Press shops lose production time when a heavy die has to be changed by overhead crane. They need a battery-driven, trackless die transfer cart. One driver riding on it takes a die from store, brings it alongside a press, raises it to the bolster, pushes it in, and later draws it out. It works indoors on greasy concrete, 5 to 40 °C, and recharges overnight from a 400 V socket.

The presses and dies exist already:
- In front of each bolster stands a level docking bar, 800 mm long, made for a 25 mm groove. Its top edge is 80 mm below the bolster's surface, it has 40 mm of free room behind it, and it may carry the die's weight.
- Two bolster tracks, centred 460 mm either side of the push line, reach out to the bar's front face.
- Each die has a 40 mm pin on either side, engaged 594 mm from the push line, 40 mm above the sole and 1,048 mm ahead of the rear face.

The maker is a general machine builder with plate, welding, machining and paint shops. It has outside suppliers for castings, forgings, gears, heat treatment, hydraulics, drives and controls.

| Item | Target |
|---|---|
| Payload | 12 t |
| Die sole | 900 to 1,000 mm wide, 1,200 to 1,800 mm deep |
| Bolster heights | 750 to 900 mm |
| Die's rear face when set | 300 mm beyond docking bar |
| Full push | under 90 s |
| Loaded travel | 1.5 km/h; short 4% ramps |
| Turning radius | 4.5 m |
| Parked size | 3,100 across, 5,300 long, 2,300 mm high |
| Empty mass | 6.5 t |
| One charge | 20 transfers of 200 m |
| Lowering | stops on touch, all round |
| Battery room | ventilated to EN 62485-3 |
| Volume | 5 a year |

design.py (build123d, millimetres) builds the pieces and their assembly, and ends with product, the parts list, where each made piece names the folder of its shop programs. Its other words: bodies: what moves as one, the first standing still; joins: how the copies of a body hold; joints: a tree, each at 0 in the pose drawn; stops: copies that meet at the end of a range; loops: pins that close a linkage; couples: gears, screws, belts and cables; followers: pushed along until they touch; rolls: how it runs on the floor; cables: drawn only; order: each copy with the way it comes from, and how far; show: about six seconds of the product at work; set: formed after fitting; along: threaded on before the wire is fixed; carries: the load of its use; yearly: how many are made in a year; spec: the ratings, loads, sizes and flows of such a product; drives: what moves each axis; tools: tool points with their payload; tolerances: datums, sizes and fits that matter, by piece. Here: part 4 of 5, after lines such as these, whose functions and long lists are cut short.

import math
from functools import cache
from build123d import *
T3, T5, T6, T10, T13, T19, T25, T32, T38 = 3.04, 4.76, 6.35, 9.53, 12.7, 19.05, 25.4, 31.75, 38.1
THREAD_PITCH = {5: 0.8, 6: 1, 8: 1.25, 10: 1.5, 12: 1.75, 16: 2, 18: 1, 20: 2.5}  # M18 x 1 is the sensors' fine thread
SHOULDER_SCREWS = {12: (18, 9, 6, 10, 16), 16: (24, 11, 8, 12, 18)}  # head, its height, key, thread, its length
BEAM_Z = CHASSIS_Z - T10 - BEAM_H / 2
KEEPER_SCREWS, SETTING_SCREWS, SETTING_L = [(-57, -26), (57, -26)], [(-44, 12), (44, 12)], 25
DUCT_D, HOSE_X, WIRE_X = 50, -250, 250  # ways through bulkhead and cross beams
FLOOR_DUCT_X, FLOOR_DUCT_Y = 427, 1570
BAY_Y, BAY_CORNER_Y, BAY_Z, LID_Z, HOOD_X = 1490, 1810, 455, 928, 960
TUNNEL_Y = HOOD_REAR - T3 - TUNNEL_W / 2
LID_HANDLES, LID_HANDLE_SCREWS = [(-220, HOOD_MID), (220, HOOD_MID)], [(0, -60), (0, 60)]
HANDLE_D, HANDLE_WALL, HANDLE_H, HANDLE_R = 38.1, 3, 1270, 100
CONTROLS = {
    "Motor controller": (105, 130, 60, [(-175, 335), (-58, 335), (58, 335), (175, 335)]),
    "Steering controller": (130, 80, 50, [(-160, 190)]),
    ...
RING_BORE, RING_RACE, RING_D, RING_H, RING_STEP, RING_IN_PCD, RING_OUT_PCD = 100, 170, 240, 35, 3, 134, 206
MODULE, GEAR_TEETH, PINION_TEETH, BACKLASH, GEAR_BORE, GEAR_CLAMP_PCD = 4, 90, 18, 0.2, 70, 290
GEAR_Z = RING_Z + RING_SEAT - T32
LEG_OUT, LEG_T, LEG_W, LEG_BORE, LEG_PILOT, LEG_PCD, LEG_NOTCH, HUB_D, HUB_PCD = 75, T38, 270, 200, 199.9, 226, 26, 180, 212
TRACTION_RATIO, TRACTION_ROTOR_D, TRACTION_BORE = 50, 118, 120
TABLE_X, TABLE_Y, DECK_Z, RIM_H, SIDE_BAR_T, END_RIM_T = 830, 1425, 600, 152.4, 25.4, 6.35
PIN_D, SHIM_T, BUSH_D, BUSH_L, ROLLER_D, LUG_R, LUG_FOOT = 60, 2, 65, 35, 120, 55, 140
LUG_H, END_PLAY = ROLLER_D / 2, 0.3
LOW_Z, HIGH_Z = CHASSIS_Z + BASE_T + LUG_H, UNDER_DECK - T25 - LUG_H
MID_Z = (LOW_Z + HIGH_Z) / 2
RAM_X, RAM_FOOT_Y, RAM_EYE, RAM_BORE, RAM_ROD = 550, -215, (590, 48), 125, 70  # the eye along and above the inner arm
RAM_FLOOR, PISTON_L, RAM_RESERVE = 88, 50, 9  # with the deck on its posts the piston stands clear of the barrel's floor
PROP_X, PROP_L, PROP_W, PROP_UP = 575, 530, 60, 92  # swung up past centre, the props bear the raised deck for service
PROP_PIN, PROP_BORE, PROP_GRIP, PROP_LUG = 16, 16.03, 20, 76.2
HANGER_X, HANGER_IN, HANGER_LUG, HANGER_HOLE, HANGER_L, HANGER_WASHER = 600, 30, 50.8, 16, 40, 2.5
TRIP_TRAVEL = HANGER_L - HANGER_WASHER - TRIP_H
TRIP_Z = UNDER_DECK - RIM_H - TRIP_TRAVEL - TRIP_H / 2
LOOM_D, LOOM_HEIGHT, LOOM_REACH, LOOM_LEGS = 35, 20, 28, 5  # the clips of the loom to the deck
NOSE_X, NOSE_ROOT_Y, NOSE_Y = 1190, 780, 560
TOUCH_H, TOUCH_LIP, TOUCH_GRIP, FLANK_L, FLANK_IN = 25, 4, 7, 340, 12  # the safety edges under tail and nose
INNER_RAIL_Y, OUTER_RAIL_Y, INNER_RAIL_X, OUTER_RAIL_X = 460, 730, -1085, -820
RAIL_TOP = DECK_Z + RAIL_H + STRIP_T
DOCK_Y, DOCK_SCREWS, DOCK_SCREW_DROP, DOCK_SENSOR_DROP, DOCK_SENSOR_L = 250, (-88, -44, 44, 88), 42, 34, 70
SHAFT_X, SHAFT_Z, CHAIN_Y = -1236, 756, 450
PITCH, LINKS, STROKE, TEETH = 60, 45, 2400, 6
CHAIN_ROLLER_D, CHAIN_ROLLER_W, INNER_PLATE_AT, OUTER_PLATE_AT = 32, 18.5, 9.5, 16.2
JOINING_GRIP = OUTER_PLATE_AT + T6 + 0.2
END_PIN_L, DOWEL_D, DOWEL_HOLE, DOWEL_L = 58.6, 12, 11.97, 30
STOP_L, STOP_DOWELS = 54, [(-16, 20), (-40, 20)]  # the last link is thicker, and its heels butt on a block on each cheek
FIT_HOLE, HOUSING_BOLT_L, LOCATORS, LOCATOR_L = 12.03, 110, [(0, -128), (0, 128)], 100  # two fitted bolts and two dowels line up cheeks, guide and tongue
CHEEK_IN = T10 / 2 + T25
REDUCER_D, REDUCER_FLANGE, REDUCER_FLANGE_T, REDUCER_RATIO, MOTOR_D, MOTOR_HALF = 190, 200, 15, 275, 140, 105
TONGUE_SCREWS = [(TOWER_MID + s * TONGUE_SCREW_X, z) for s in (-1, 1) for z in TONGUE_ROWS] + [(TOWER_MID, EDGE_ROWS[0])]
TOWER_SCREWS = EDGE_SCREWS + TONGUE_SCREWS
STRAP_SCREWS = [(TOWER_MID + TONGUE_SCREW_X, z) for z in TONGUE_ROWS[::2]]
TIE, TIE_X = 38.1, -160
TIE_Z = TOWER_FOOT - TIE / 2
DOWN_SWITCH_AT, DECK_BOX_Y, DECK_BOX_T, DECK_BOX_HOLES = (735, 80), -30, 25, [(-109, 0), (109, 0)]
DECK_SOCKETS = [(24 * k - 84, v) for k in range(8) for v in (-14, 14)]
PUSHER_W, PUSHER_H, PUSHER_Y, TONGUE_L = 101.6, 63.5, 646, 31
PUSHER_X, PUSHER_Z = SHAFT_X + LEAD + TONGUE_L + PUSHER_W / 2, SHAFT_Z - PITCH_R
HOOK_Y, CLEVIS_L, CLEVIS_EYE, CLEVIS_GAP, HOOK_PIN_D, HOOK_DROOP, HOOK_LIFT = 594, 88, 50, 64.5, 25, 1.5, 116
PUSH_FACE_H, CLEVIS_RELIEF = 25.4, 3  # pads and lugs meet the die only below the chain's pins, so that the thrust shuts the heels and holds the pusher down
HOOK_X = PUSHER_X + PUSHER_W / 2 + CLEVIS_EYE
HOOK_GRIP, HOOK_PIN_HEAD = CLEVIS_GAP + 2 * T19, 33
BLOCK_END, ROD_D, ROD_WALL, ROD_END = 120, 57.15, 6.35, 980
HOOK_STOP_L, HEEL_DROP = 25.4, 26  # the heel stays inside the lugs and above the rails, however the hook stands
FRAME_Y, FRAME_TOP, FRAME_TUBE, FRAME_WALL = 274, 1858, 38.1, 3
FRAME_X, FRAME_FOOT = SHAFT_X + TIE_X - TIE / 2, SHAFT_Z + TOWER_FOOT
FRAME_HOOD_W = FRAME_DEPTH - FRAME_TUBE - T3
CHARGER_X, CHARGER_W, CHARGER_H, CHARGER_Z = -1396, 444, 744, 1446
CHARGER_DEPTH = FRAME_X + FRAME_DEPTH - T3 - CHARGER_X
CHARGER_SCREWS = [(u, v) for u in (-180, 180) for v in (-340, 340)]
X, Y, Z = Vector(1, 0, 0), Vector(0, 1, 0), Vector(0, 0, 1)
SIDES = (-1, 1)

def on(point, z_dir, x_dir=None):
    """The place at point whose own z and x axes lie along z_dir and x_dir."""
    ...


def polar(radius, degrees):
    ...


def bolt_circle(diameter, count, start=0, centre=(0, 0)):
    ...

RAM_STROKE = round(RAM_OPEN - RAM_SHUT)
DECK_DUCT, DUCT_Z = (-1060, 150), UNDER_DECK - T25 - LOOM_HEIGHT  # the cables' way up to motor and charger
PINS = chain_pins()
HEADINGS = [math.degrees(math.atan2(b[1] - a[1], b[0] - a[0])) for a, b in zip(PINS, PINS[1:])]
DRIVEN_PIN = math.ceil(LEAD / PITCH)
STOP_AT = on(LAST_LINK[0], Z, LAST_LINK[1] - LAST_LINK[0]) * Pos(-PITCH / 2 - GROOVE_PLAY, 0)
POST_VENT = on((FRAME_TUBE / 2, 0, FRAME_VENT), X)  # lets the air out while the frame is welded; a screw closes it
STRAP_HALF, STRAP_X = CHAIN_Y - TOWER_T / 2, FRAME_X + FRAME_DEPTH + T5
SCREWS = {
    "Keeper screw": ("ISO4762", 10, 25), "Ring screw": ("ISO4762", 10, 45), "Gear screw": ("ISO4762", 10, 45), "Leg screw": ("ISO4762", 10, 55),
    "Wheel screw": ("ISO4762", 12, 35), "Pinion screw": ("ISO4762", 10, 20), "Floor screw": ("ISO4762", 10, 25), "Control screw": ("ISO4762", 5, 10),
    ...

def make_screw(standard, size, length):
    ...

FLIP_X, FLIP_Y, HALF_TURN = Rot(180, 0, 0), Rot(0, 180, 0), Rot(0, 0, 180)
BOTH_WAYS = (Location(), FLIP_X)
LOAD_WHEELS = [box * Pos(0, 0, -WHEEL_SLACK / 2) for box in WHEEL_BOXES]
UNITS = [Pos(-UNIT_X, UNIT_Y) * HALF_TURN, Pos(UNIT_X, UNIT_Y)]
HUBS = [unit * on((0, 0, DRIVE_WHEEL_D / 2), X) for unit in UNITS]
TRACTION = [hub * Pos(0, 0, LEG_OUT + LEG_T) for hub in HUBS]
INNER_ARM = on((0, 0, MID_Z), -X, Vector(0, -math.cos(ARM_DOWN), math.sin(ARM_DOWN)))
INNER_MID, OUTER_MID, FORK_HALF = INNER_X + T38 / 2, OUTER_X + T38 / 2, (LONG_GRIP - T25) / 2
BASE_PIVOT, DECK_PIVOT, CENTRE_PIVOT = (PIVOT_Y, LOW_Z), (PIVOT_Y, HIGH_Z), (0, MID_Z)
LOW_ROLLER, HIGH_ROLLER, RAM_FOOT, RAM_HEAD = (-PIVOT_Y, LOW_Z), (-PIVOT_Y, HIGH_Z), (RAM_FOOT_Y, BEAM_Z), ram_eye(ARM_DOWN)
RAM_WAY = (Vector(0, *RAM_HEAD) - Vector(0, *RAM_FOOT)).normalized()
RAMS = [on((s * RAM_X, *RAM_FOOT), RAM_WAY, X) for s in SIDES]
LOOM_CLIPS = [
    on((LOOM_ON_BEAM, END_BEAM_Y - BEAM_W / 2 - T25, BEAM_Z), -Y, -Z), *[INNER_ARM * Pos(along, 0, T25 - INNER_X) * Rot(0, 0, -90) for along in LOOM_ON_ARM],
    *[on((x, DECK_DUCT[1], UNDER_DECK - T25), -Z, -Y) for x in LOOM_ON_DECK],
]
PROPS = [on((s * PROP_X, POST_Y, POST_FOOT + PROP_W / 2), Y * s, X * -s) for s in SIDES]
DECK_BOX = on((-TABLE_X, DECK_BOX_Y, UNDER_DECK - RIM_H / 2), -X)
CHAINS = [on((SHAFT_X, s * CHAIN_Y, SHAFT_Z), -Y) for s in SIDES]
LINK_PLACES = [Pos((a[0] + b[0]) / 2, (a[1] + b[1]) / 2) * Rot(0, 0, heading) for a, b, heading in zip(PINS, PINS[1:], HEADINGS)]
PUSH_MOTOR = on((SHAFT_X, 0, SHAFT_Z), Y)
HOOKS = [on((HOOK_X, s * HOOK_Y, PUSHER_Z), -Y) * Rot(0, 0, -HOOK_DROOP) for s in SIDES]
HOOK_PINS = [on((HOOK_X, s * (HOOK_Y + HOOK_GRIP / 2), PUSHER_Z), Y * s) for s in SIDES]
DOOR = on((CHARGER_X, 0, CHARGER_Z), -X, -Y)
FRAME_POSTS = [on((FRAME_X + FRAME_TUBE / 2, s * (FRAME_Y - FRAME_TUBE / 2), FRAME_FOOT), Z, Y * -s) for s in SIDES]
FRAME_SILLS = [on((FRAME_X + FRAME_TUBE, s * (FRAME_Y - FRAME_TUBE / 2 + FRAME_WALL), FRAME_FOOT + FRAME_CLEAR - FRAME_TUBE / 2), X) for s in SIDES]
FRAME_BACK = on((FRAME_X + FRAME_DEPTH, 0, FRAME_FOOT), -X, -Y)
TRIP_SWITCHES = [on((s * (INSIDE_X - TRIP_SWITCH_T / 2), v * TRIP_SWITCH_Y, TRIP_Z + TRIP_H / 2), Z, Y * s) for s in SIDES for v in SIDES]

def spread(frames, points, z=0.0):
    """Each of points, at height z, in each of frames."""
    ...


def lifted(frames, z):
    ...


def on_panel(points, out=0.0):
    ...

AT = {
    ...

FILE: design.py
    "Inner link": [chain * link * Pos(0, 0, s * (INNER_PLATE_AT + T6 / 2)) for chain in CHAINS for link in LINK_PLACES[1::2] for s in SIDES],
    "Joining pin": spread(CHAINS, PINS[:2]),
    "Chain circlip": lifted([pin * way for pin in spread(CHAINS, PINS[:2]) for way in BOTH_WAYS], JOINING_GRIP),
    "Chain pin": spread(CHAINS, PINS[2:-2]),
    "End pin": spread(CHAINS, PINS[-2:]),
    "Stop block": [chain * STOP_AT * Pos(0, 0, -s * v * (CHEEK_IN - T6 / 2)) for chain, s in zip(CHAINS, SIDES) for v in (1, -1)],

    "Stop dowel": [chain * STOP_AT * on((*point, -s * v * (CHEEK_IN - T6)), Z * (-s * v)) for chain, s in zip(CHAINS, SIDES) for v in (1, -1) for point in STOP_DOWELS],
    "Chain roller": spread(CHAINS, PINS[1:]),
    # Pusher and hooks
    "Pusher bar": [on((PUSHER_X, 0, PUSHER_Z), -Y)],
    "Chain lug": spread(CHAINS, PINS[:1]),
    "Push pad": [on((PUSHER_X + (PUSHER_W + T19) / 2, s * CHAIN_Y, PUSHER_Z - (PUSHER_H - PUSH_FACE_H) / 2), -Y) for s in SIDES],
    "Clevis lug": [on((HOOK_X, s * HOOK_Y + v * (CLEVIS_GAP + T19) / 2, PUSHER_Z), -Y) for s in SIDES for v in SIDES],
    "Hook stop": [on((HOOK_X - CLEVIS_EYE + HOOK_STOP_L / 2, s * HOOK_Y, PUSHER_Z - (PUSHER_H - T13) / 2), -Y) for s in SIDES],
    "Pusher shoe": [on((PUSHER_X, s * INNER_RAIL_Y, PUSHER_Z - PUSHER_H / 2), -Z) for s in SIDES],
    "Hook block": HOOKS,
    "Hook rod": [hook * on((BLOCK_END, 0, 0), X) for hook in HOOKS],
    "Rod cap": [hook * on((ROD_END - T6, 0, 0), X) for hook in HOOKS],
    "Hook": spread(HOOKS, [(ROD_END, 0)]),
    "Hook pin": HOOK_PINS,
    "Hook circlip": lifted([pin * FLIP_X for pin in HOOK_PINS], HOOK_GRIP + END_PLAY),
    # Charger and its frame
    "Cross tie": [on((SHAFT_X + TIE_X, 0, SHAFT_Z + TIE_Z), -Y)],
    "Tie screw": [on((SHAFT_X + TIE_X, s * (CHAIN_Y + T10 / 2), SHAFT_Z + TIE_Z), Y * s) for s in SIDES],
    "Frame post": FRAME_POSTS,
    "Frame screw": [post * POST_VENT for post in FRAME_POSTS],
    "Frame header": [on((FRAME_X + FRAME_TUBE / 2, 0, FRAME_TOP - FRAME_TUBE / 2), Y, -Z)],
    "Frame sill": FRAME_SILLS,
    "Sill plug": lifted(FRAME_SILLS, FRAME_HOOD_W),
    "Frame hood": [FRAME_BACK * Pos(0, 0, T3 + FRAME_HOOD_W / 2) * way for way in (Location(), FLIP_Y)],
    "Frame back": [FRAME_BACK],
    "Frame strap": [on((STRAP_X, 0, SHAFT_Z + z), Z * -s, Y * s) for (_, z), s in zip(STRAP_SCREWS, SIDES)],
    "Strap screw": [on((SHAFT_X + x, s * (STRAP_HALF - T5), SHAFT_Z + z), Y * -s) for s in SIDES for x, z in STRAP_SCREWS],
    "Charger": [DOOR],
    "Charger panel": [DOOR],
    "Charger display": [DOOR],
    "Charger meter": [DOOR],
    "Charger knob": [DOOR * Pos(30, 180, 2)],
    "Charger switch": [DOOR * Pos(180, 22)],
    "Charger hinge": spread([DOOR], [(9 - CHARGER_W / 2, s * 240 - 12) for s in SIDES]),
    "Charger screw": spread([DOOR * FLIP_X], CHARGER_SCREWS, CHARGER_DEPTH + T3 + T5),
}


def folder(name):
    return name.lower().replace(" ", "_")


@cache
def piece(name):
    return make_screw(*SCREWS[name]) if name in SCREWS else globals()[f"make_{folder(name)}"]()


@cache
def placed(name):
    return [place * piece(name) for place in AT[name]]


def every(*names):
    return [f"{name}-{k + 1}" for name in names for k in range(len(AT[name]))]


def some(name, *numbers):
    return [f"{name}-{k}" for k in numbers]


def half_of(side, *names):
    """The first (0) or second (1) half of each piece's copies."""
    return [copy for name in names for copy in every(name)[side * len(AT[name]) // 2:(side + 1) * len(AT[name]) // 2]]


def place_of(copy):
    name, _, number = copy.rpartition("-")
    return AT[name][int(number) - 1]


def spot(place):
    return [round(v, 4) for v in place.position]


def axis_of(place):
    return [round(v, 6) + 0.0 for v in place.z_axis.direction]


@cache
def extent(copy):
    box = piece(copy.rpartition("-")[0]).bounding_box()
    corners = [tuple((place_of(copy) * Pos(x, y, z)).position) for x in (box.min.X, box.max.X) for y in (box.min.Y, box.max.Y) for z in (box.min.Z, box.max.Z)]
    return [(min(values), max(values)) for values in zip(*corners)]


def joined(how, first, *others):
    """A join wherever a copy of first meets a copy of one of the others."""
    return [[a, b, how] for a in every(first) for b in every(*others) if (first not in others or not b.startswith(first) or a < b)
            and all(p[0] < q[1] + 0.3 and q[0] < p[1] + 0.3 for p, q in zip(extent(a), extent(b)))]


# Materials and finishes
S235, S355, CRMO, C45, WEAR = "mild steel S235", "structural steel S355", "alloy steel 42CrMo4", "steel C45", "wear steel 450 HB"
ORANGE, PALE, BLUE, OXIDE, DARK = "#e8802e paint", "#d6d4c4 paint", "#1c2760 paint", "#74403a paint", "blackened steel"
MADE = [
    (S355, PALE, ["Main beam", "Cross beam", "Ram beam", "Ram gusset", "Bumper", "Wheel cheek", "Outer cheek", "Box end", "Bulkhead", "Bay web", "Bay gusset", "Bay floor"]),
    (S235, PALE, ["Nose plate", "Corner plate", "Scanner guard", "Nose skirt", "Corner skirt", "Top plate", "Side skirt", "Wheel cover", "Cover gable", "Axle keeper", "Bay wall",
                  "Hatch cover", "Hood front", "Hood left", "Hood right", "Pump partition", "Control partition", "Cable tunnel", "Lid", "Pump lid", "Control lid", "Lid lug",
                  "Console", "Step", "Grab handle", "Back guard"]),
    (S355, ORANGE, ["Base side", "Base end", "Rest pad", "Rest post", "Base lug", "Pivot lug", "Inner arm", "Outer arm", "Ram tube", "Ram lug", "Inner tie", "Outer tie", "Centre plate", "Wing plate",
                    "Tail plate", "Deck nose", "Side bar", "Tail rib", "Nose rib", "Nose bar", "Joist", "Deck lug", "Inner rail", "Outer rail", "End bar", "Home stop",
                    "Bridge post", "Service prop", "Prop lug", "Housing cheek", "Housing side", "Drive side", "Pusher bar", "Chain lug", "Clevis lug", "Hook stop",
                    "Pivot boss", "Deck keeper", "Push pad", "Outer joist", "Rest block"]),
    (S235, ORANGE, ["End rim", "Tail side", "Tail corner", "Tail rim", "Hanger lug", "Switch pad", "Housing pad", "Tower rim", "Tower standoff", "Tower cover", "Rear spacer",
                    "Front spacer", "Cross tie", "Frame sill", "Clip pad"]),
    (S235, BLUE, ["Frame post", "Frame header", "Frame hood", "Frame back", "Frame strap"]),
    (S355, OXIDE, ["Hook block", "Hook rod", "Rod cap", "Hook"]),
    (S355, "dark grey paint", ["Steering plate", "Fork leg", "Cable guard"]),
    (CRMO, "dark grey paint", ["Steering gear"]),
    (S235, "zinc steel", ["Control plate"]),
    (S235, DARK, ["Bridge shim"]),
    (C45, "steel", ["Wheel spacer"]),
    (C45, DARK, ["Docking bar", "Steering pinion"]),
    (CRMO, DARK, ["Short pin", "Centre pin", "Long pin", "Hook pin", "Lift roller", "Pinion shaft", "Outer link", "Inner link", "End link", "Stop block"]),
    ("case-hardening steel 16MnCr5", DARK, ["Chain pin", "End pin", "Joining pin", "Chain roller"]),
    (WEAR, ORANGE, ["Chain guide", "Guide tongue", "Roller track", "Roller bridge"]),
    (WEAR, "steel", ["Inner strip", "Outer strip"]),  # kept greased
    ("hardened shaft steel", "steel", ["Load axle"]),
    ("aluminium 6063-T6", "aluminium", ["Trip side", "Trip end"]),
    ("phosphor bronze", "bronze", ["Pusher shoe"]),
]
RIVETED = ("Chain pin", "End pin")


def threads(size, points, z0, z1, male=False, pitch=None):
    return [{"male": male, "d": size, "pitch": pitch or THREAD_PITCH[size], "from": [*p, z0], "to": [*p, z1]} for p in points]


def unit(name, kg, finish="steel", material="steel", **more):
    return {"bought": name, "grams": round(kg * 1000, 1), "finish": finish, "material": material, **more}


def shoulder_unit(size, length, kg):
    thread, threaded = SHOULDER_SCREWS[size][3:]
    return unit(f"shoulder screw {size} x {length}, M{thread}, ISO 7379", kg, DARK, threads=threads(thread, [(0, 0)], -length, -length - threaded, True))


WHEEL_DRIVE = "wheel drive: 48 V 3 kW motor, 1500 rpm, spring brake, encoder and sealed planetary gearbox 50:1"
STEER_DRIVE = "planetary gear motor 48 V 400 W, 240:1, 200 N m, with brake and absolute encoder"
PUSH_DRIVE = ("twin-output gear motor: 48 V 2.2 kW motor, 1500 rpm, spring brake, encoder and two sealed planetary reducers 275:1, 2000 N m each, "
              "their outputs with one-position torque limiters set to 1700 N m and switches")
CYLINDER = (f"single-acting hydraulic cylinder {RAM_BORE}/{RAM_ROD} x {RAM_STROKE + RAM_RESERVE}, maintenance-free spherical eyes GE {PIN_D}, 210 bar, "
            "with 24 V load-holding seat valve, stroke and pressure transducers on one plug, hose-burst valve and breather")
TRIP_SWITCH = "safety position switch 24 V, 2 NC with positive opening after 2 mm, sprung plunger with 15 mm travel, M12 plug"
CHARGER = "battery charger 400 V to 48 V 60 A, class I, fused, with drive-off interlock contact, earth stud and leads"
LOAD_WHEEL, DRIVE_WHEEL = "heavy-duty NDI polyurethane wheel 400 x 260, 11000 kg at 4 km/h", "heavy-duty NDI polyurethane drive wheel 350 x 140, 5000 kg at 4 km/h"
SLEWING_RING, WHEEL_BEARING = "sealed crossed roller slewing bearing 100 x 240 x 38", "taper roller bearing 482/472, 69.85 x 120 x 29.8"
SHAFT_BEARING = "ball bearing 6211-2RS, 55 x 100 x 21"
NECK = threads(22, [(0, 0)], 0, -16, True, 1.5)
BOUGHT = {
    "Load wheel": unit(LOAD_WHEEL, 68, "dark grey paint", "cast iron"),
    "Load tyre": unit(LOAD_WHEEL, 9.5, "#a8672a plastic", "polyurethane"),
    "Bearing cone": unit(WHEEL_BEARING, 0.85),
    "Bearing cup": unit(WHEEL_BEARING, 0.48),
    "Wheel seal": unit("radial shaft seal 100 x 120 x 10, NBR", 0.06, "black rubber", "rubber NBR"),
    "Stop button": unit("emergency stop button 22 mm, twist release, 2 NC", 0.06, "red plastic", "PA6", threads=NECK),
    "Joystick": unit("Hall joystick 22 mm, two axes, with dead-man button, 24 V", 0.15, "black plastic", "PA6", threads=NECK),
    "Key switch": unit("key selector switch 22 mm: off, travel, die change", 0.08, "black plastic", "PA6", threads=NECK),
    "Beacon": unit("flashing beacon with horn, 24 V 5 W, 22 mm mounting", 0.2, "#f0a010 plastic", "PC", threads=NECK),
    "Panel nut": unit("panel nut M22 x 1.5", 0.004, "grey plastic", "PA6", threads=threads(22, [(0, 0)], 0, 6, pitch=1.5)),
    "Grommet": unit("rubber cable grommet for a 25 hole in 3 mm sheet", 0.002, "black rubber", "rubber EPDM"),
    "Handle plug": unit(f"push-in rubber plug for round tube {HANDLE_D} x {HANDLE_WALL}", 0.012, "black rubber", "rubber NBR"),
    "Sill plug": unit(f"push-in rubber plug for square tube {FRAME_TUBE} x {FRAME_WALL}", 0.013, "black rubber", "rubber NBR"),
    "Lid handle": unit("bow handle, 120 centres, M8 inserts", 0.09, "black plastic", "PA6-GF30", threads=threads(8, LID_HANDLE_SCREWS, 0, 12)),
    "Lid knob": unit("star knob 40 with steel stud M8 x 16", 0.03, "black plastic", threads=threads(8, [(0, 0)], 0, -16, True)),
    "Presence mat": unit("ribbed safety switch mat 560 x 640, 24 V, four wires", 5, "black rubber", "rubber NBR"),
    "Scanner": unit("safety laser scanner 24 V 4 W, 3 m protective field, M12 plug at its back", 0.7, "yellow plastic", "aluminium"),
    "Duct grommet": unit("push-in rubber sleeve grommet for a 50 hole, 28 long", 0.012, "black rubber", "rubber NBR"),
    "Cable clip": unit("one-piece nylon cable clamp for a 5 mm lead, M5 fixing", 0.001, "black plastic", "PA6"),
    "Loom clip": unit(f"heavy one-piece nylon cable clamp for a {LOOM_D} mm loom, M6 fixing", 0.009, "black plastic", "PA6"),
    "Battery": unit("lead-acid traction battery 48 V 400 Ah in a steel tray, with 320 A plug", 600, "dark grey paint"),
    "Power pack": unit("hydraulic power pack 48 V 3 kW, 8 l/min, 210 bar, with tank, relief, check and flow control valves, and raising and lowering seat valves", 42, "grey paint"),
    "Flow divider": unit("two-section gear flow divider 2 x 2.2 cm3, 250 bar, both ways, with phasing relief valves", 6, "grey paint"),
    "Motor controller": unit("motor controller 48 V 150 A, CAN, with brake output", 1.3, "aluminium", "aluminium"),
    "Steering controller": unit("two-channel steering motor controller 48 V 2 x 25 A, CAN", 0.7, "aluminium", "aluminium"),
    "Safety controller": unit("safety PLC 24 V with eight two-pole force-guided relay outputs 4 A and read-back, CANopen Safety", 0.9, "yellow plastic", "PC"),
    "Converter": unit("DC-DC converter 48 V to 24 V 10 A, fused", 0.7, "aluminium", "aluminium"),
    "Main contactor": unit("main contactor 48 V 250 A, 24 V coil with suppressor, mirror contact", 0.8, "black plastic", "PA6"),
    "Fuse block": unit("covered fuse block 80 V with minus bar: main fuse 250 A, branch fuses 4 x 100 A, 80 A, 35 A and 10 A", 1.1, "black plastic", "PA6"),
    "Deck box": unit("safe input box 24 V, IP67, sixteen M12 sockets, CANopen Safety", 0.6, "yellow plastic", "PA6"),
    "Dock sensor": unit("inductive safety sensor M18 x 1, flush, 24 V, 5 mm range, M12 plug", 0.07, threads=threads(18, [(0, 0)], 0, DOCK_SENSOR_L - 10, True)),
    "Seat sensor": unit("inductive gap sensor, block 60 x 17 x 12, flush, 24 V, 4 mm range, two taught switch points, lead with M12 plug", 0.05, "black plastic", "zinc"),
    "Sensor nut": unit("lock nut M18 x 1", 0.008, threads=threads(18, [(0, 0)], 0, 4)),
    "Trip switch": unit(TRIP_SWITCH, 0.12, "red plastic", "PBT-GF30"),
    "Trip plunger": unit(TRIP_SWITCH, 0.015),
    "Tail edge": unit("clip-on pressure-sensitive safety edge 25 high for a 6 mm plate, moulded round four 45-degree corners, 24 V, four wires, gives 10 mm after contact", 1.1, "black rubber", "rubber EPDM"),
    "Nose edge": unit(f"pressure-sensitive safety edge 19 x 25 x {2 * NOSE_Y - 20}, flat foot, 24 V, four wires, gives 10 mm after contact", 0.45, "black rubber", "rubber EPDM"),
    "Flank edge": unit(f"pressure-sensitive safety edge 19 x 25 x {FLANK_L}, flat foot, 24 V, four wires, gives 10 mm after contact", 0.14, "black rubber", "rubber EPDM"),
    "Proximity switch": unit("inductive proximity sensor, block 40 x 60 x 30, turnable head, 24 V, 15 mm range, M12 plug", 0.12, "black plastic", "PBT-GF30"),
    "Slewing outer": unit(SLEWING_RING, 6, threads=threads(10, bolt_circle(RING_OUT_PCD, 6, 30), RING_STEP + RING_H, RING_STEP)),
    "Slewing inner": unit(SLEWING_RING, 3.8),
    "Steering motor": unit(STEER_DRIVE, 13, "dark grey paint"),
    "Steering shaft": unit(STEER_DRIVE, 1, threads=threads(10, [(0, 0)], 0.5, 24)),
    "Pinion key": unit("parallel key DIN 6885 A 8 x 7 x 45", 0.019),
    "Pinion washer": unit("shaft end washer 10.5 x 40 x 3", 0.028, "zinc steel"),
    "Wheel gearbox": unit(WHEEL_DRIVE, 20, "dark grey paint", threads=threads(10, bolt_circle(LEG_PCD, 6), LEG_OUT, 57)),
    "Wheel hub": unit(WHEEL_DRIVE, 12, "dark grey paint", threads=threads(12, bolt_circle(HUB_PCD, 6), 10, 28)),
    "Traction motor": unit(WHEEL_DRIVE, 16, "dark grey paint"),
    "Traction rotor": unit(WHEEL_DRIVE, 9.5),
    "Traction brake": unit(WHEEL_DRIVE, 4, "zinc steel"),
    "Traction encoder": unit(WHEEL_DRIVE, 0.2, "black plastic", "aluminium"),
    "Drive wheel": unit(DRIVE_WHEEL, 17, "dark grey paint"),
    "Drive tyre": unit(DRIVE_WHEEL, 4, "#a8672a plastic", "polyurethane"),
    "Lift bush": unit("wrapped composite bush 60 x 65 x 35", 0.13, "bronze"),
    "Thrust washer": unit("bronze thrust washer 60 x 90 x 3.8", 0.11, "bronze", "phosphor bronze"),  # 2 to 6 thick, chosen to suit the welded frames
    "Shim ring": unit("shim ring DIN 988 60 x 75 x 2", 0.025),  # or thinner, to suit the plates
    "Lift circlip": unit("shaft circlip DIN 471 60 x 2, groove 57 x 2.15", 0.013, DARK, "spring steel"),
    "Hook circlip": unit("shaft circlip DIN 471 25 x 1.2, groove 23.9 x 1.3", 0.002, DARK, "spring steel"),
    "Chain circlip": unit("shaft circlip DIN 471 14 x 1, groove 13.4 x 1.1", 0.0007, DARK, "spring steel"),
    "Ram barrel": unit(CYLINDER, 31, "black paint"),
    "Ram rod": unit(CYLINDER, 17.5, "chrome"),
    "Trip hanger": shoulder_unit(12, HANGER_L, 0.06),
    "Prop screw": shoulder_unit(PROP_PIN, PROP_GRIP, 0.08),
    "Housing bolt": shoulder_unit(DOWEL_D, HOUSING_BOLT_L, 0.12),
    "Bearing outer": unit(SHAFT_BEARING, 0.4, DARK),
    "Bearing inner": unit(SHAFT_BEARING, 0.21),
    "Shaft key": unit("parallel key DIN 6885 A 14 x 9 x 110", 0.106),
    "Reducer": unit(PUSH_DRIVE, 42, ORANGE),
    "Reducer output": unit(PUSH_DRIVE, 3),
    "Torque limiter": unit(PUSH_DRIVE, 6.5),
    "Push motor": unit(PUSH_DRIVE, 12, "#33383a paint"),
    "Push brake": unit(PUSH_DRIVE, 3.5, "black paint"),
    "Push encoder": unit(PUSH_DRIVE, 0.8, "black paint", "aluminium"),
    "Push rotor": unit(PUSH_DRIVE, 5.5),
    "Charger": unit(CHARGER, 58, "#d9dcd2 paint", threads=threads(8, CHARGER_SCREWS, -CHARGER_DEPTH, 15 - CHARGER_DEPTH)),
    "Charger panel": unit(CHARGER, 0.11, "#35528f plastic", "PC"),
    "Charger display": unit(CHARGER, 0.007, "#a4aea6 plastic", "PC"),
    "Charger meter": unit(CHARGER, 0.005, "#dfe4ee plastic", "PC"),
    "Charger knob": unit(CHARGER, 0.01, "black plastic", "PA6"),
    "Charger switch": unit(CHARGER, 0.02, "black plastic", "PA6"),
    "Charger hinge": unit(CHARGER, 0.06, "black paint"),
    "Stop dowel": {"bought": f"ISO2338 {DOWEL_D}x{DOWEL_L}"},
    "Housing dowel": {"bought": f"ISO2338 {DOWEL_D}x{LOCATOR_L}"},
    "Setting screw": {"bought": f"ISO4026 M10x{SETTING_L}", "finish": DARK},
    "Hanger washer": {"bought": "ISO7089 M12"},
    "Housing nut": {"bought": "ISO4032 M10"},
    **{name: {"bought": "{} M{}x{}".format(*size), "finish": "zinc steel" if name == "Frame screw" else DARK} for name, size in SCREWS.items()},
}


# Order of assembly

def put(copies, way=Z, travel=400):
    return [{"put": list(copies), "from": list(way), "travel": travel}]


def singly(copies, way=Z, travel=400):
    return [step for copy in copies for step in put([copy], way, travel)]


def axially(copies, travel=60, sense=1):
    """Each copy comes along its own z axis."""
    ways = {}
    for copy in copies:
        ways.setdefault(tuple(sense * v + 0.0 for v in axis_of(place_of(copy))), []).append(copy)
    return [step for way, batch in ways.items() for step in put(batch, way, travel)]


def by_path(copies, *moves):
    return [{"put": list(copies), "path": [list(move) for move in moves]}]


def group(name, steps, way=Z, travel=600, path=None):
    return [{"group": name, "steps": steps}, *(by_path([f"@{name}"], *path) if path else put([f"@{name}"], way, travel))]


def loom_steps(*numbers):
    return [*axially(some("Loom clip", *numbers), 30), *axially(some("Loom screw", *numbers), 50)]


def roller_steps(numbers, way):
    return [step for n in numbers for step in group(f"bushed roller {n}", [*put(some("Lift roller", n)), *axially(some("Lift bush", n + 6))], way, 200)]


def chassis_steps():
    return [
        *put(every("Main beam")), *put(every("Cross beam", "Ram beam")), *put(every("Bumper")), *put(every("Bulkhead", "Scanner guard")), *put(every("Wheel cheek")),
        *put(every("Box end")), *put(every("Outer cheek")), *put(every("Top plate")), *put(every("Nose plate")), *put(every("Corner plate")),
        *put(every("Side skirt"), -Z), *put(every("Nose skirt"), -Z), *put(every("Corner skirt"), -Z), *put(every("Cover gable")), *put(every("Wheel cover")),
        *put(every("Base side")), *put(every("Base end")), *put([*every("Base lug", "Pivot lug", "Rest pad"), *half_of(0, "Bridge post"), "Clip pad-1"]), *put(every("Prop lug")),
        *put(every("Ram gusset"), -Z), *put(every("Bay web")), *put(every("Bay gusset"), Y), *singly(every("Bay wall")), *put(every("Bay floor")), *singly(every("Hood left", "Hood right", "Hood front")),
        *put(every("Cable tunnel")), *put(every("Pump partition", "Control partition", "Lid lug")),
        *put(every("Step"), Y), *put(every("Grab handle")), *put(every("Console", "Back guard"), Y, 200),
    ]


def load_wheel_steps(k):
    wheel = [*put(half_of(k, "Load wheel", "Load tyre")), *axially(half_of(k, "Bearing cup", "Bearing cone")), *axially(half_of(k, "Wheel seal")),
             *axially(half_of(k, "Wheel spacer"))]
    return [*group(f"load wheel {k + 1}", wheel, -Z), *axially(half_of(k, "Load axle"), 400), *put(half_of(k, "Axle keeper"), -Z, 60), *axially(half_of(k, "Keeper screw", "Setting screw"))]


def drive_unit_steps(k):
    out = X * SIDES[k]
    fork = [
        *put(half_of(k, "Steering gear")), *singly(half_of(k, "Fork leg", "Cable guard"), -Z), *put(half_of(k, "Slewing inner", "Slewing outer")), *axially(half_of(k, "Gear screw")),
        *put(half_of(k, "Wheel gearbox", "Wheel hub", "Traction motor", "Traction rotor", "Traction brake", "Traction encoder"), -out, 500),
        *axially(half_of(k, "Leg screw"), 45), *put(half_of(k, "Drive wheel", "Drive tyre"), -out), *axially(half_of(k, "Wheel screw")),
    ]
    steering = [
        *put(half_of(k, "Steering motor", "Steering shaft")), *axially(half_of(k, "Pinion key")), *put(half_of(k, "Steering pinion"), -Z, 80),
        *axially(half_of(k, "Pinion washer")), *axially(half_of(k, "Pinion screw")),
    ]
    return [
        *put(half_of(k, "Steering plate"), Z, 600), *axially(half_of(k, "Plate screw")), *axially(some("Duct grommet", k + 1)),
        *group(f"drive unit {k + 1}", fork, -Z), *axially(half_of(k, "Ring screw")), *group(f"steering drive {k + 1}", steering),
    ]


def lift_steps():
    along = INNER_ARM.x_axis.direction
    inner = [
        *put(every("Inner arm")), *put(every("Ram tube", "Inner tie")), *put(every("Ram lug"), -along, 200), *axially([*every("Pivot boss"), *some("Clip pad", 2, 3, 4)]),
        *axially(some("Lift bush", 1, 2, 3, 4), sense=-1), *axially(some("Lift bush", 5, 6)), *loom_steps(2, 3, 4),
    ]
    outer = [*put(every("Outer arm")), *put(every("Outer tie")), *axially(some("Lift bush", 11, 12), sense=-1)]
    scissor = [
        *group("outer frame", outer), *group("inner frame", inner, along, 2500), *roller_steps((3, 4), -Y), *put(some("Thrust washer", 3, 4, 7, 8), Z, 100),
        *axially([*some("Short pin", 3, 4), *every("Centre pin")], 200), *[step for name in ("Pin screw", "Shim ring", "Lift circlip") for step in axially(some(name, 3, 4, 7, 8), 30)],
    ]
    return [
        *put(every("Service prop", "Flow divider")), *axially(every("Prop screw", "Divider screw")), *loom_steps(1),
        *put(half_of(0, "Ram barrel", "Ram rod")), *put(half_of(1, "Ram barrel", "Ram rod")), *put(half_of(0, "Bridge shim")),
        *group("scissor", scissor, Z, 1000), *put(half_of(0, "Roller bridge"), X, 150), *put(half_of(1, "Roller bridge"), -X, 150), *axially(half_of(0, "Bridge screw"), 80),
        *put(some("Thrust washer", 9, 10, 11, 12), Y, 170), *axially(every("Long pin"), 130), *axially(every("Pin screw")[8:]),
    ]


def deck_pin_steps(n, to_well, washer_way, ring_way):
    """The cart stands on trestles, and the deck's pin n comes in from below, through the well; the ways lead its washer and rings round the arms."""
    out, below = X * SIDES[1 - n % 2], (to_well * 85, Z * -600)
    return [
        *by_path(some("Thrust washer", n), *washer_way, *below), *by_path(some("Short pin", n), out * -200, *below), *by_path(some("Pin screw", n), out * -200, *below),
        *[step for ring in ("Shim ring", "Lift circlip") for step in by_path(some(ring, n), out * 12, *ring_way, *below)],
    ]


def deck_steps():
    frame = [
        *put(every("Side bar")), *put(every("Joist", "Outer joist", "End bar", "End rim")), *put(every("Roller track")),
        *put([*every("Deck lug", "Hanger lug", "Rest post", "Rest block"), *half_of(1, "Bridge post")], -Z),
        *put(every("Tail rib", "Tail side", "Nose rib")), *put(every("Tail rim", "Nose bar")), *put(every("Tail corner")),
        *singly(every("Centre plate", "Wing plate", "Tail plate", "Deck nose")),
        *put(every("Inner rail", "Outer rail", "Switch pad", "Home stop")), *axially(some("Clip pad", 5, 6, 7)), *axially(every("Duct grommet")[-4:], 30), *loom_steps(5, 6, 7),
        *roller_steps((1, 2), -Z), *axially(half_of(1, "Bridge shim")), *axially(every("Deck keeper")), *axially(half_of(1, "Bridge screw"), 80),
        *axially(["Proximity switch-2", *every("Cable clip")[:2], "Deck box-1"], 20), *axially([*some("Switch screw", 3, 4), *every("Clip screw")[:2], "Earth screw-2"], 40),
        *[step for pair in zip(every("Trip switch"), every("Trip plunger")) for step in put(pair, -Z, 100)], *axially(every("Deck screw"), 40),
        *group("trip bar", [*put(every("Trip side")), *put(every("Trip end"))], -Z, 200), *axially(every("Hanger washer")), *axially(every("Trip hanger")),
        *put(every("Tail edge", "Nose edge", "Flank edge"), -Z, 100),
        *put(every("Docking bar"), X), *axially(every("Dock screw", "Dock sensor", "Seat sensor")), *axially(every("Sensor nut", "Seat screw")),
    ]
    pins, between_arms = [], Z * (MID_Z - HIGH_Z)
    for k, s in enumerate(SIDES):
        inward = X * (-s * 250)
        round_bridge = [between_arms, Vector(0, -85, -20), Y * -85, inward, Y * 200]
        pins += deck_pin_steps(5 + k, -Y, [between_arms + Y * 18, inward], [between_arms, inward]) + deck_pin_steps(1 + k, Y, round_bridge, round_bridge)
    return [*group("deck", frame, Z, 1000), *pins, *put(every("Inner strip", "Outer strip")), *axially(every("Strip screw"))]


def tower_steps(k):
    out, rims, dowels = Y * SIDES[k], half_of(k, "Tower rim"), half_of(k, "Stop dowel")
    cheeks = [step for cheek, block, pins, way in zip(half_of(k, "Housing cheek"), half_of(k, "Stop block"), (dowels[:2], dowels[2:]), (out, -out))
              for step in group(f"{cheek} with its stop", [*put([cheek]), *put(pins, -way), *put([block], -way)], way, 150)]
    return [
        *put(half_of(k, "Chain guide", "Guide tongue")), *put(half_of(k, "Tower standoff", "Housing dowel"), out, 120), *singly(rims[:2], Y, 120), *singly(rims[2:], -Y, 120),
        *put(half_of(k, "Pinion shaft"), out, 250), *chain_steps(k),
        *put(half_of(k, "Rear spacer")[:1], out), *put(half_of(k, "Rear spacer")[1:], -out), *axially(half_of(k, "Front spacer")), *cheeks,
        *axially(half_of(k, "Housing bolt"), 150), *axially(half_of(k, "Housing nut")), *axially(half_of(k, "Bearing outer", "Bearing inner"), 150),
        *axially(half_of(k, "Housing side", "Drive side"), 150), *axially(half_of(k, "Cheek screw")), *axially(half_of(k, "Shaft key"), 15),
    ]


def chain_steps(k):
    """The chain is pressed together in its guide, layer by layer from both sides, and riveted; its connecting link joins it to the pusher later."""
    layers = half_of(k, "Inner link"), half_of(k, "Outer link", "End link")[2:]
    plates = [step for layer in layers for i in range(4) for step in put(layer[i::4], Y * -SIDES[i % 2], 200)]
    return [*put(half_of(k, "Chain roller"), Y, 200), *put(half_of(k, "Joining pin", *RIVETED)[1:], Y, 200), *plates]


def pusher_steps():
    drive = [
        *put(every("Reducer", "Reducer output", "Torque limiter", "Push motor", "Push brake", "Push encoder", "Push rotor")),
        *[step for k in (0, 1) for step in group(f"tower {k + 1}", tower_steps(k), Y * SIDES[k], 200)],
        *[step for screw in every("Reducer screw") for step in by_path([screw], Vector(*axis_of(place_of(screw))) * 45, X * 5 * (spot(place_of(screw))[0] - SHAFT_X))],
    ]
    bar = [*put(every("Pusher bar")), *put(every("Chain lug", "Clevis lug", "Push pad")), *put(every("Hook stop")), *axially(every("Pusher shoe"))]
    hooks = [step for k in (0, 1) for step in group(f"hook {k + 1}", singly(half_of(k, "Hook block", "Hook rod", "Rod cap", "Hook"), X))]
    return [
        *put(every("Housing pad")), *group("chain drive", drive), *axially(every("Foot screw"), 32), *group("pusher", bar, path=(X * 150, Z * 400)),
        *put(some("Joining pin", 1, 3), Y, 100), *[step for i in (0, 1) for step in put([half_of(k, "Outer link")[i] for k in (0, 1)], Y * -SIDES[i], 100)],
        *axially(every("Chain circlip"), 15), *hooks, *axially(every("Hook pin"), 130), *axially(every("Hook circlip"), 15),
        *axially(["Proximity switch-3", "Cable clip-3"]), *axially([*some("Switch screw", 5, 6), "Clip screw-3"]),
        *put(some("Tower cover", 1, 3), -Y, 100), *put(some("Tower cover", 2, 4), Y, 100), *axially(every("Cover screw")),
    ]


def electric_steps():
    charger = [
        *put(every("Cross tie")), *put(every("Frame post")), *put(every("Frame header", "Frame sill")), *singly(every("Frame hood", "Frame back"), X),
        *axially(every("Frame screw", "Sill plug")),
        *put(every("Charger", "Charger panel", "Charger display", "Charger meter", "Charger knob", "Charger switch", "Charger hinge"), -X),
    ]
    controls = [*put(every("Control plate")), *axially(every(*CONTROLS)), *axially(every("Control screw"))]
    return [
        *group("charger", charger, -X), *put(every("Frame strap"), X), *axially(every("Tie screw", "Strap screw", "Charger screw"), 35),
        *group("controls", controls), *put(every("Power pack", "Battery"), Z, 900), *axially(every("Floor screw"), 700), *axially(every("Grommet"), 20, -1),
        *axially(every("Stop button", "Joystick", "Key switch", "Scanner", "Hatch cover"), 70), *axially([*some("Panel nut", 1, 2, 3, 5, 6), *every("Scanner screw", "Hatch screw")]),
        *put(every("Presence mat"), Z, 100), *group("control lid", [*put(every("Control lid")), *put(every("Beacon")), *axially(some("Panel nut", 4))]), *put(every("Pump lid")),
        *group("lid", [*put(every("Lid")), *put(every("Lid handle")), *axially(every("Handle screw"))]), *axially(every("Lid screw", "Lid knob")),
    ]


ORDER = [
    *group("chassis", chassis_steps()), *axially([*every("Duct grommet")[2:-4], *every("Handle plug"), "Earth screw-1"], 30),
    *load_wheel_steps(0), *load_wheel_steps(1), *drive_unit_steps(0), *drive_unit_steps(1),
    *axially(some("Proximity switch", 1)), *axially(some("Switch screw", 1, 2)), *lift_steps(), *deck_steps(), *pusher_steps(), *electric_steps(),
]

# MAG welds, stitched along the rails; the aluminium trip bar is TIG welded. Before painting, the seams and the cut edges that are still square are dressed by hand
# Welded through: the ram tube's ends, bevelled by hand to 45 degrees with a root face of 2, and the ram gussets, in the grooves under the beams' round corners
SEAMS = [
    ("Main beam", "Cross beam", "Ram beam", "Bumper", "Bulkhead", "Wheel cheek", "Top plate", "Nose plate"), ("Cross beam", "Top plate", "Rest pad"), ("Ram beam", "Top plate", "Pivot lug"),
    ("Box end", "Wheel cheek", "Outer cheek", "Side skirt"), ("Nose plate", "Nose skirt", "Bumper", "Base end", "Base side"),
    ("Top plate", "Side skirt", "Base side", "Wheel cheek", "Bulkhead"),
    ("Cover gable", "Wheel cover", "Wheel cheek", "Outer cheek"), ("Base side", "Base end", "Base lug", "Bridge post"), ("Rest pad", "Prop lug"), ("Bay wall", "Bulkhead", "Bay floor", "Step"),
    ("Corner plate", "Nose plate", "Corner skirt", "Box end"), ("Corner skirt", "Nose skirt", "Outer cheek"), ("Bumper", "Scanner guard"), ("Pivot boss", "Inner arm"),
    ("Clip pad", "Cross beam", "Inner arm", "Centre plate"), ("Bay web", "Bulkhead", "Bay wall", "Bay floor"), ("Bay gusset", "Bulkhead", "Bay web"),
    ("Ram gusset", "Main beam", "Ram beam", "Cross beam"),
    *[(wall, "Bay floor", "Hood front", "Hood right", "Cable tunnel") for wall in ("Pump partition", "Control partition")], ("Fork leg", "Cable guard"),
    ("Bay floor", "Bulkhead", "Hood front", "Hood left", "Hood right"), ("Hood front", "Hood left", "Hood right"), ("Hood right", "Hood left"), ("Step", "Back guard"),
    ("Grab handle", "Step", "Bay wall", "Console", "Back guard"), ("Steering gear", "Fork leg"), ("Ram tube", "Ram lug", "Inner arm"), ("Inner tie", "Inner arm"), ("Outer tie", "Outer arm"),
    ("Side bar", "Joist", "Outer joist", "End rim", "Roller track", "Tail rib", "Tail side", "Nose rib", "Centre plate", "Wing plate"), ("Roller track", "Deck lug", "Bridge post", "Rest block", "Wing plate"),
    ("End bar", "Side bar", "Roller track", "Wing plate", "Rest post"), ("Tail corner", "Tail plate", "Tail side", "Tail rim"),
    ("End rim", "Hanger lug", "Wing plate"), ("Joist", "Centre plate", "Wing plate"), ("Outer joist", "Wing plate"),
    ("Tail plate", "Switch pad", "Home stop", "Tail rib", "Tail side", "Tail rim", "Centre plate"),
    ("Deck nose", "Nose rib", "Nose bar", "Centre plate"), ("Nose rib", "Nose bar"), ("Inner rail", "Centre plate", "Wing plate", "Tail plate", "Deck nose"), ("Outer rail", "Wing plate"),
    ("Trip side", "Trip end"), ("Chain guide", "Tower rim"), ("Pusher bar", "Chain lug", "Clevis lug", "Hook stop", "Push pad"), ("Hook rod", "Hook block", "Rod cap"), ("Rod cap", "Hook"),
    ("Frame post", "Cross tie", "Frame header", "Frame sill", "Frame hood"), ("Frame hood", "Frame hood", "Frame back", "Frame sill"),
]
JOINS = [
    *[join for seam in SEAMS for join in joined("weld", *seam)],
    *[[lug, wall, "weld"] for lug, wall in zip(every("Lid lug"), every("Hood front", "Hood left", "Hood front", *["Hood right"] * 3))],
    # Bushes, bearing cups and seals are oversize as sold; they are drawn at their seats' sizes
    *[[bush, seat, "press"] for bush, seat in zip(every("Lift bush"), every("Inner arm", "Inner arm", "Pivot boss", "Lift roller", "Outer arm"))],
    *joined("press", "Hook pin", "Clevis lug"), *joined("glue", "Pusher bar", "Pusher shoe"),  # retaining compound
    *joined("glue", "Tail edge", "Tail side", "Tail corner", "Tail rim"), *joined("glue", "Nose edge", "Nose bar"), *joined("glue", "Flank edge", "Deck nose"),
    *joined("press", "Duct grommet", "Steering plate", "Bulkhead", "Cross beam", "Ram beam", "Bumper", "Side bar", "Tail plate", "Nose bar"),
    *[[grommet, "Bay floor-1", "press"] for grommet in some("Duct grommet", 3, 4)], ["Presence mat-1", "Step-1", "glue"],
    *joined("snap", "Lift circlip", "Short pin", "Centre pin"), *joined("snap", "Hook circlip", "Hook pin"), *joined("snap", "Chain circlip", "Joining pin"),
    *[[grommet, wall, "snap"] for grommet, wall in zip(every("Grommet"), every("Hood right", "Control partition", "Control partition"))],
    *joined("press", "Load wheel", "Bearing cup", "Wheel seal"), *joined("press", "Pinion shaft", "Bearing inner"),
    *joined("press", "Stop dowel", "Housing cheek", "Stop block"), *joined("press", "Handle plug", "Grab handle"), *joined("press", "Sill plug", "Frame sill"),
    *[[dowel, plate, "press"] for k in (0, 1) for dowel, plate in zip(half_of(k, "Housing dowel"), half_of(k, "Chain guide", "Guide tongue"))],
    *[[standoff, half_of(k, "Chain guide", "Guide tongue")[point in TONGUE_SCREWS], "weld"] for k in (0, 1) for standoff, point in zip(half_of(k, "Tower standoff"), TOWER_SCREWS)],
]


def pin_fittings(*numbers):
    return [copy for name in ("Pin screw", "Thrust washer", "Shim ring", "Lift circlip") for copy in some(name, *numbers)]


def loom_fittings(*numbers):
    return [copy for name in ("Clip pad", "Loom clip", "Loom screw") for copy in some(name, *numbers)]


BODIES = {
    "chassis": every("Main beam"),
    "inner frame": [*every("Inner arm", "Pivot boss", "Ram tube", "Ram lug", "Inner tie"), *every("Lift bush")[:8], *half_of(0, "Lift roller"),
                    *some("Short pin", 1, 2), *pin_fittings(1, 2), *some("Long pin", 5, 6), *every("Pin screw")[-2:], *loom_fittings(2, 3, 4)],
    "outer frame": [*every("Outer arm", "Outer tie", "Centre pin"), *every("Lift bush")[8:], *half_of(1, "Lift roller"), *some("Short pin", 3, 4), *pin_fittings(3, 4, 7, 8)],
    "deck": [
        *every("Centre plate", "Wing plate", "Tail plate", "Deck nose", "Side bar", "End rim", "Tail side", "Tail rim", "Tail rib", "Nose rib", "Nose bar", "Joist", "Outer joist",
               "Roller track", "Deck lug", "Hanger lug", "Switch pad", "Inner rail", "Outer rail", "Inner strip", "Outer strip", "Strip screw", "Docking bar", "Dock screw",
               "Dock sensor", "Sensor nut", "Deck box", "Deck screw", "Trip switch", "Trip hanger", "Hanger washer", "Deck keeper", "Rest post", "Rest block", "Home stop", "Housing pad",
               "Chain guide", "Guide tongue", "Stop block", "Stop dowel", "Tower rim", "Tower standoff", "Tower cover", "Cover screw", "Rear spacer", "Front spacer", "Housing cheek",
               "Housing side", "Drive side", "Housing dowel", "Housing bolt", "Housing nut", "Cheek screw", "Foot screw", "Bearing outer", "Reducer", "Reducer screw",
               "Push motor", "Push brake", "Push encoder", "Cross tie", "Tie screw", "Frame post", "Frame header", "Frame sill", "Frame hood", "Frame back", "Frame strap", "Strap screw",
               "Charger", "Charger panel", "Charger knob", "Charger switch", "Charger hinge", "Charger screw", "End bar", "Cable clip", "Clip screw",
               "Tail edge", "Nose edge", "Flank edge", "Tail corner", "Seat sensor", "Seat screw", "Frame screw", "Sill plug", "Charger display", "Charger meter"),
        *every("Duct grommet")[-4:], "Earth screw-2", *some("Stop button", 2, 3), *some("Panel nut", 5, 6), *half_of(1, "Bridge post", "Bridge shim", "Bridge screw"),
        *some("Short pin", 5, 6), *pin_fittings(5, 6), *loom_fittings(5, 6, 7), *every("Proximity switch")[1:], *every("Switch screw")[2:],
    ],
    "trip bar": every("Trip side", "Trip end"),
    "pusher": every("Pusher bar", "Chain lug", "Push pad", "Clevis lug", "Hook stop", "Pusher shoe", "Hook pin", "Hook circlip"),
    "push rotor": every("Push rotor"),
}


def joint(name, kind, carrier, moved, at, axis, **more):
    return {"name": name, "type": kind, "on": carrier, "moves": moved, "at": list(at), "axis": list(axis), **more}


JOINTS = [
    joint("base pivot", "hinge", "chassis", "inner frame", (INNER_MID, *BASE_PIVOT), -X),
    joint("scissor pivot", "hinge", "inner frame", "outer frame", (OUTER_MID, *CENTRE_PIVOT), X),
    joint("deck pivot", "hinge", "outer frame", "deck", (OUTER_MID, *DECK_PIVOT), -X),
    joint("trip", "slide", "deck", "trip bar", (HANGER_X, TABLE_Y - HANGER_IN, TRIP_Z), Z, range=[0, TRIP_TRAVEL], holds_by="hand"),  # a foot lifts or tilts it, and it falls back
    joint("push", "slide", "deck", "pusher", (PUSHER_X, -INNER_RAIL_Y, RAIL_TOP), X, range=[0, STROKE]),  # led sideways by its two chains, and borne for the last 300 by the press
    joint("push rotor", "hinge", "deck", "push rotor", spot(PUSH_MOTOR), -Y),
]
LOOPS = [
    {"between": ["chassis", "outer frame"], "type": "slot", "at": [INNER_MID, *LOW_ROLLER], "axis": list(X), "along": list(Y)},
    {"between": ["deck", "inner frame"], "type": "slot", "at": [OUTER_MID, *HIGH_ROLLER], "axis": list(X), "along": list(Y)},
]
DRIVES = [{"joint": "push", "by": ["Push motor-1", "Push rotor-1"], "rated": 35000, "peak": 52000, "speed": 33, "brake": True}]
STOPS = [
    {"joint": "lift 1", "at": 0, "between": ["Rest post-1", "Rest pad-1"]},
    {"joint": "push", "at": 0, "between": ["Pusher bar-1", "Home stop-1"]},
    {"joint": "push", "at": STROKE, "between": ["End link-2", "Stop block-1"]},  # a backstop: the tower's sensor calls for creep at 2130, and the encoder ends the stroke
    {"joint": "trip", "at": 0, "between": ["Trip end-1", "Hanger washer-1"]},
    {"joint": "trip", "at": TRIP_TRAVEL, "between": ["Trip end-1", "End rim-1"]},
]
COUPLES, FOLLOWERS = [], []
RAM_AREA = math.pi * RAM_BORE**2 / 4

for n, switch in enumerate(TRIP_SWITCHES, 1):
    BODIES[f"trip plunger {n}"] = some("Trip plunger", n)
    JOINTS += [joint(f"trip switch {n}", "slide", "deck", f"trip plunger {n}", spot(switch * Pos(0, 0, 24)), Z, range=[-1, 14])]
    FOLLOWERS += [{"joint": f"trip switch {n}", "between": [f"Trip plunger-{n}", f"Trip side-{(n + 1) // 2}"], "toward": -1}]

for k, n in enumerate((1, 2)):
    BODIES |= {
        f"load wheel {n}": half_of(k, "Load wheel", "Load tyre", "Bearing cup", "Wheel seal"),
        f"fork {n}": half_of(k, "Slewing inner", "Steering gear", "Gear screw", "Fork leg", "Cable guard", "Leg screw", "Wheel gearbox", "Traction motor", "Traction brake", "Traction encoder"),
        f"drive wheel {n}": half_of(k, "Wheel hub", "Drive wheel", "Drive tyre", "Wheel screw"),
        f"traction rotor {n}": half_of(k, "Traction rotor"),
        f"steering pinion {n}": half_of(k, "Steering shaft", "Steering pinion", "Pinion key", "Pinion washer", "Pinion screw"),
        f"ram barrel {n}": half_of(k, "Ram barrel"),
        f"ram rod {n}": half_of(k, "Ram rod"),
        f"chain pinion {n}": half_of(k, "Pinion shaft", "Shaft key", "Bearing inner", "Reducer output", "Torque limiter"),
        f"hook {n}": half_of(k, "Hook block", "Hook rod", "Rod cap", "Hook"),
        f"prop {n}": half_of(k, "Service prop"),
    }
    JOINTS += [
        joint(f"load wheel {n}", "hinge", "chassis", f"load wheel {n}", spot(LOAD_WHEELS[k]), -X),
        joint(f"steer {n}", "hinge", "chassis", f"fork {n}", spot(AT["Slewing inner"][k]), Z, range=[-90, 90]),
        joint(f"travel {n}", "hinge", f"fork {n}", f"drive wheel {n}", spot(HUBS[k]), -X),
        joint(f"traction rotor {n}", "hinge", f"fork {n}", f"traction rotor {n}", spot(TRACTION[k]), -X),
        joint(f"steering pinion {n}", "hinge", "chassis", f"steering pinion {n}", spot(AT["Steering motor"][k]), Z),
        joint(f"ram foot {n}", "hinge", "chassis", f"ram barrel {n}", spot(RAMS[k]), -X),
        joint(f"lift {n}", "slide", f"ram barrel {n}", f"ram rod {n}", spot(RAMS[k] * Pos(0, 0, 120)), RAM_WAY, **({} if k else {"range": [0, RAM_STROKE]})),
        joint(f"chain pinion {n}", "hinge", "deck", f"chain pinion {n}", spot(CHAINS[k]), -Y),
        joint(f"hook {n}", "hinge", "pusher", f"hook {n}", spot(HOOKS[k]), -Y, range=[0, HOOK_LIFT], holds_by="hand"),
        joint(f"prop {n}", "hinge", "chassis", f"prop {n}", spot(PROPS[k]), axis_of(PROPS[k]), range=[0, PROP_UP], after={"lift 1": RAM_STROKE}, holds_by="hand"),
    ]
    STOPS += [{"joint": f"hook {n}", "at": 0, "between": [f"Hook block-{n}", f"Hook stop-{n}"]}]
    STOPS += [{"joint": f"prop {n}", "at": angle, "between": [f"Service prop-{n}", f"Rest pad-{n + 2}"]} for angle in (0, PROP_UP)]
    LOOPS += [{"between": [f"ram rod {n}", "inner frame"], "at": [SIDES[k] * RAM_X, *RAM_HEAD], "axis": list(X)}]
    COUPLES += [
        {"follows": f"steering pinion {n}", "drive": f"steer {n}", "ratio": -GEAR_TEETH / PINION_TEETH, "between": [f"Steering pinion-{n}", f"Steering gear-{n}"]},
        {"follows": f"traction rotor {n}", "drive": f"travel {n}", "ratio": TRACTION_RATIO, "between": [f"Traction rotor-{n}", f"Wheel hub-{n}"], "unit": True},
        {"follows": f"chain pinion {n}", "drive": "push", "ratio": 360 / (TEETH * PITCH), "between": [f"Pinion shaft-{n}", half_of(k, "Chain roller")[DRIVEN_PIN - 1]]},
    ]
    DRIVES += [
        {"joint": f"travel {n}", "by": [f"Traction motor-{n}", f"Traction rotor-{n}"], "rated": 860, "peak": 1430, "speed": 180, "brake": True},
        {"joint": f"steer {n}", "by": [f"Steering motor-{n}", f"Steering shaft-{n}"], "rated": 950, "peak": 1400, "speed": 15, "brake": True},
        {"joint": f"lift {n}", "by": [f"Ram barrel-{n}", f"Ram rod-{n}"], "rated": round(18 * RAM_AREA), "peak": round(21 * RAM_AREA), "speed": 5.4, "brake": True},
    ]
    outer, inner, pins, rollers = half_of(k, "Outer link", "End link"), half_of(k, "Inner link"), half_of(k, "Joining pin", *RIVETED), half_of(k, "Chain roller")
    for i in range(LINKS):
        link, ahead = f"chain {n} link {i + 1}", f"chain {n} link {i}" if i else "pusher"
        bent = round((HEADINGS[i - 1] - HEADINGS[i] + 90) % 360 - 90, 4) if i else 0
        BODIES[link] = [*inner[i - 1:i + 1], rollers[i]] if i % 2 else [*outer[i:i + 2], *pins[i:i + 2], rollers[i]]
        if i == 0:
            BODIES[link] += half_of(k, "Chain circlip")
        elif i % 2 == 0:
            JOINS += [[pin, plate, how] for plate in outer[i:i + 2] for pin in pins[i:i + 2] for how in ("press", "stake")]
        JOINTS += [joint(link, "hinge", ahead, link, spot(place_of(pins[i])), Y, range=[-bent, 360 / TEETH + 2 - bent])]
        FOLLOWERS += [{"joint": link, "between": [rollers[i], f"Chain guide-{n}"], "toward": -1}]

COUPLES += [{"follows": "push rotor", "drive": "chain pinion 1", "ratio": REDUCER_RATIO, "between": ["Push rotor-1", "Reducer output-1"], "unit": True}]


def lead(diameter, finish, body, *route):
    """A cable through the corners of route, bent at each; a name among them passes it on to that body."""
    corners = []
    for item in route:
        if isinstance(item, str):
            body = item
        else:
            corners.append((body, Vector(item)))
    through = []
    for k, ((body_a, a), (body_b, b)) in enumerate(zip(corners, corners[1:])):
        way, bend = (b - a).normalized(), min(4 * diameter, (b - a).length / 2 - 0.5)
        through += [[body_a, list(a + way * bend * (k > 0)), list(way)], [body_b, list(b - way * bend * (k < len(corners) - 2)), list(way)]]
    return {"d": diameter, "finish": finish, "through": through}


def plug(name, k=0, aside=0, out=60, up=0):
    """A plug on a unit of the control plate, and the first corner in front of it."""
    _, _, depth, places = CONTROLS[name]
    face = on_panel(places, depth + 12)[k].position + X * aside + Z * up
    return [face, face + Y * out]


def fuse(n, pole=0):
    """The fuse block's way n: its plus (1) or minus (-1) stud, or both."""
    return plug("Fuse block", 0, 16 * n - 72, 70 + 11 * n, 7 * pole)


def safety(n):
    """The safety controller's plug n."""
    return plug("Safety controller", 0, 14 * (n // 2) - 70, 40 + 3 * n, 7 * SIDES[n % 2])


def socket(n):
    """The deck box's socket n, and the first corner in front of it."""
    return [(DECK_BOX * Pos(*DECK_SOCKETS[n], DECK_BOX_T + out)).position for out in (10, 150 - 6 * n)]


def strand(k, radius=14):
    """The place of cable k in a bundle of seven."""
    return Vector(*[polar(radius, k * 360 / 7 + 120 * n)[0] for n in range(3)])


def to_chassis(side, x, offset):
    """Down through the bay floor, then forward through bulkhead and cross beam."""
    duct = side * FLOOR_DUCT_X
    return [Vector(p) + offset for p in ((duct, 1730, 730), (duct, FLOOR_DUCT_Y, 730), (duct, FLOOR_DUCT_Y, 370), (x, FLOOR_DUCT_Y, 370), (x, FLOOR_DUCT_Y, BEAM_Z), (x, 1000, BEAM_Z))]


def in_clips(k, clips):
    """Cable k of the loom's seven, straight through each of clips."""
    u, v = polar(LOOM_D / 2 - 5.5, k * 360 / 7)
    return [(clip * Pos(u, s * 50, LOOM_HEIGHT + v)).position for clip in clips for s in SIDES]


def to_deck(k, rise_to=None):
    """Clipped to the cross beam, along the inner arm and under the platform, with a short bight at each change; then up through the tail plate if it rises."""

    def bundled(*corners):
        return [Vector(corner) + strand(k) for corner in corners]

    return [
        *to_chassis(1, WIRE_X, strand(k))[:-1], *bundled((WIRE_X, 1060, BEAM_Z)), *in_clips(k, LOOM_CLIPS[:1]), *bundled((540, 1060, BEAM_Z)),
        "inner frame", *bundled((560, 910, 160)), *in_clips(k, LOOM_CLIPS[1:4]), *bundled((590, 125, 360)),
        "deck", *bundled((330, DUCT_Y, 260)), *in_clips(k, LOOM_CLIPS[4:]), *bundled(*[(*DECK_DUCT, z) for z in (DUCT_Z - 20, rise_to) if z]),
    ]


def under_deck(n, to_x):
    """From the deck box back along the loom, in the middle of its clips."""
    return [*socket(n), (socket(n)[1].X, DUCT_Y, DUCT_Z), (to_x, DUCT_Y, DUCT_Z)]


def to_nose(n):
    return [*under_deck(n, 50), (250, DUCT_Y, DUCT_Z + 20), (600, -DUCT_Y, DUCT_Z), (TABLE_X + 80, -DUCT_Y, DUCT_Z)]


def above_deck(n, rise_to):
    """From the deck box up through the tail plate."""
    return [*socket(n), *[Vector(*DECK_DUCT, z) + strand(n, 5) for z in (DUCT_Z, rise_to)]]


def to_pump_room(n):
    """Behind the battery, as cable n in the tunnel."""
    x, y, z = 450 + 11 * (n % 2), TUNNEL_Y + 6 * SIDES[n % 2], BAY_Z + 12 + 11 * (n // 2)
    return [(x + 130, 1800, z + 220), (x + 130, 2120, z + 220), (x, 2230, z), (x, y, z), (-x, y, z), (-x, 2230, z), (-x - 130, 2120, z + 220)]


def to_wheel(k, aside):
    """Down the steering axis, where it twists, and along the guard over the wheel to the motor's plug."""
    lying = GEAR_Z - LEG_NOTCH + 6
    route = [(UNITS[k] * Pos(x, aside, z)).position for x, z in ((0, 800), (0, lying), (150, lying), (200, 325), (278, 325), (278, 269))]
    return [route[0], f"fork {k + 1}", *route[1:]]
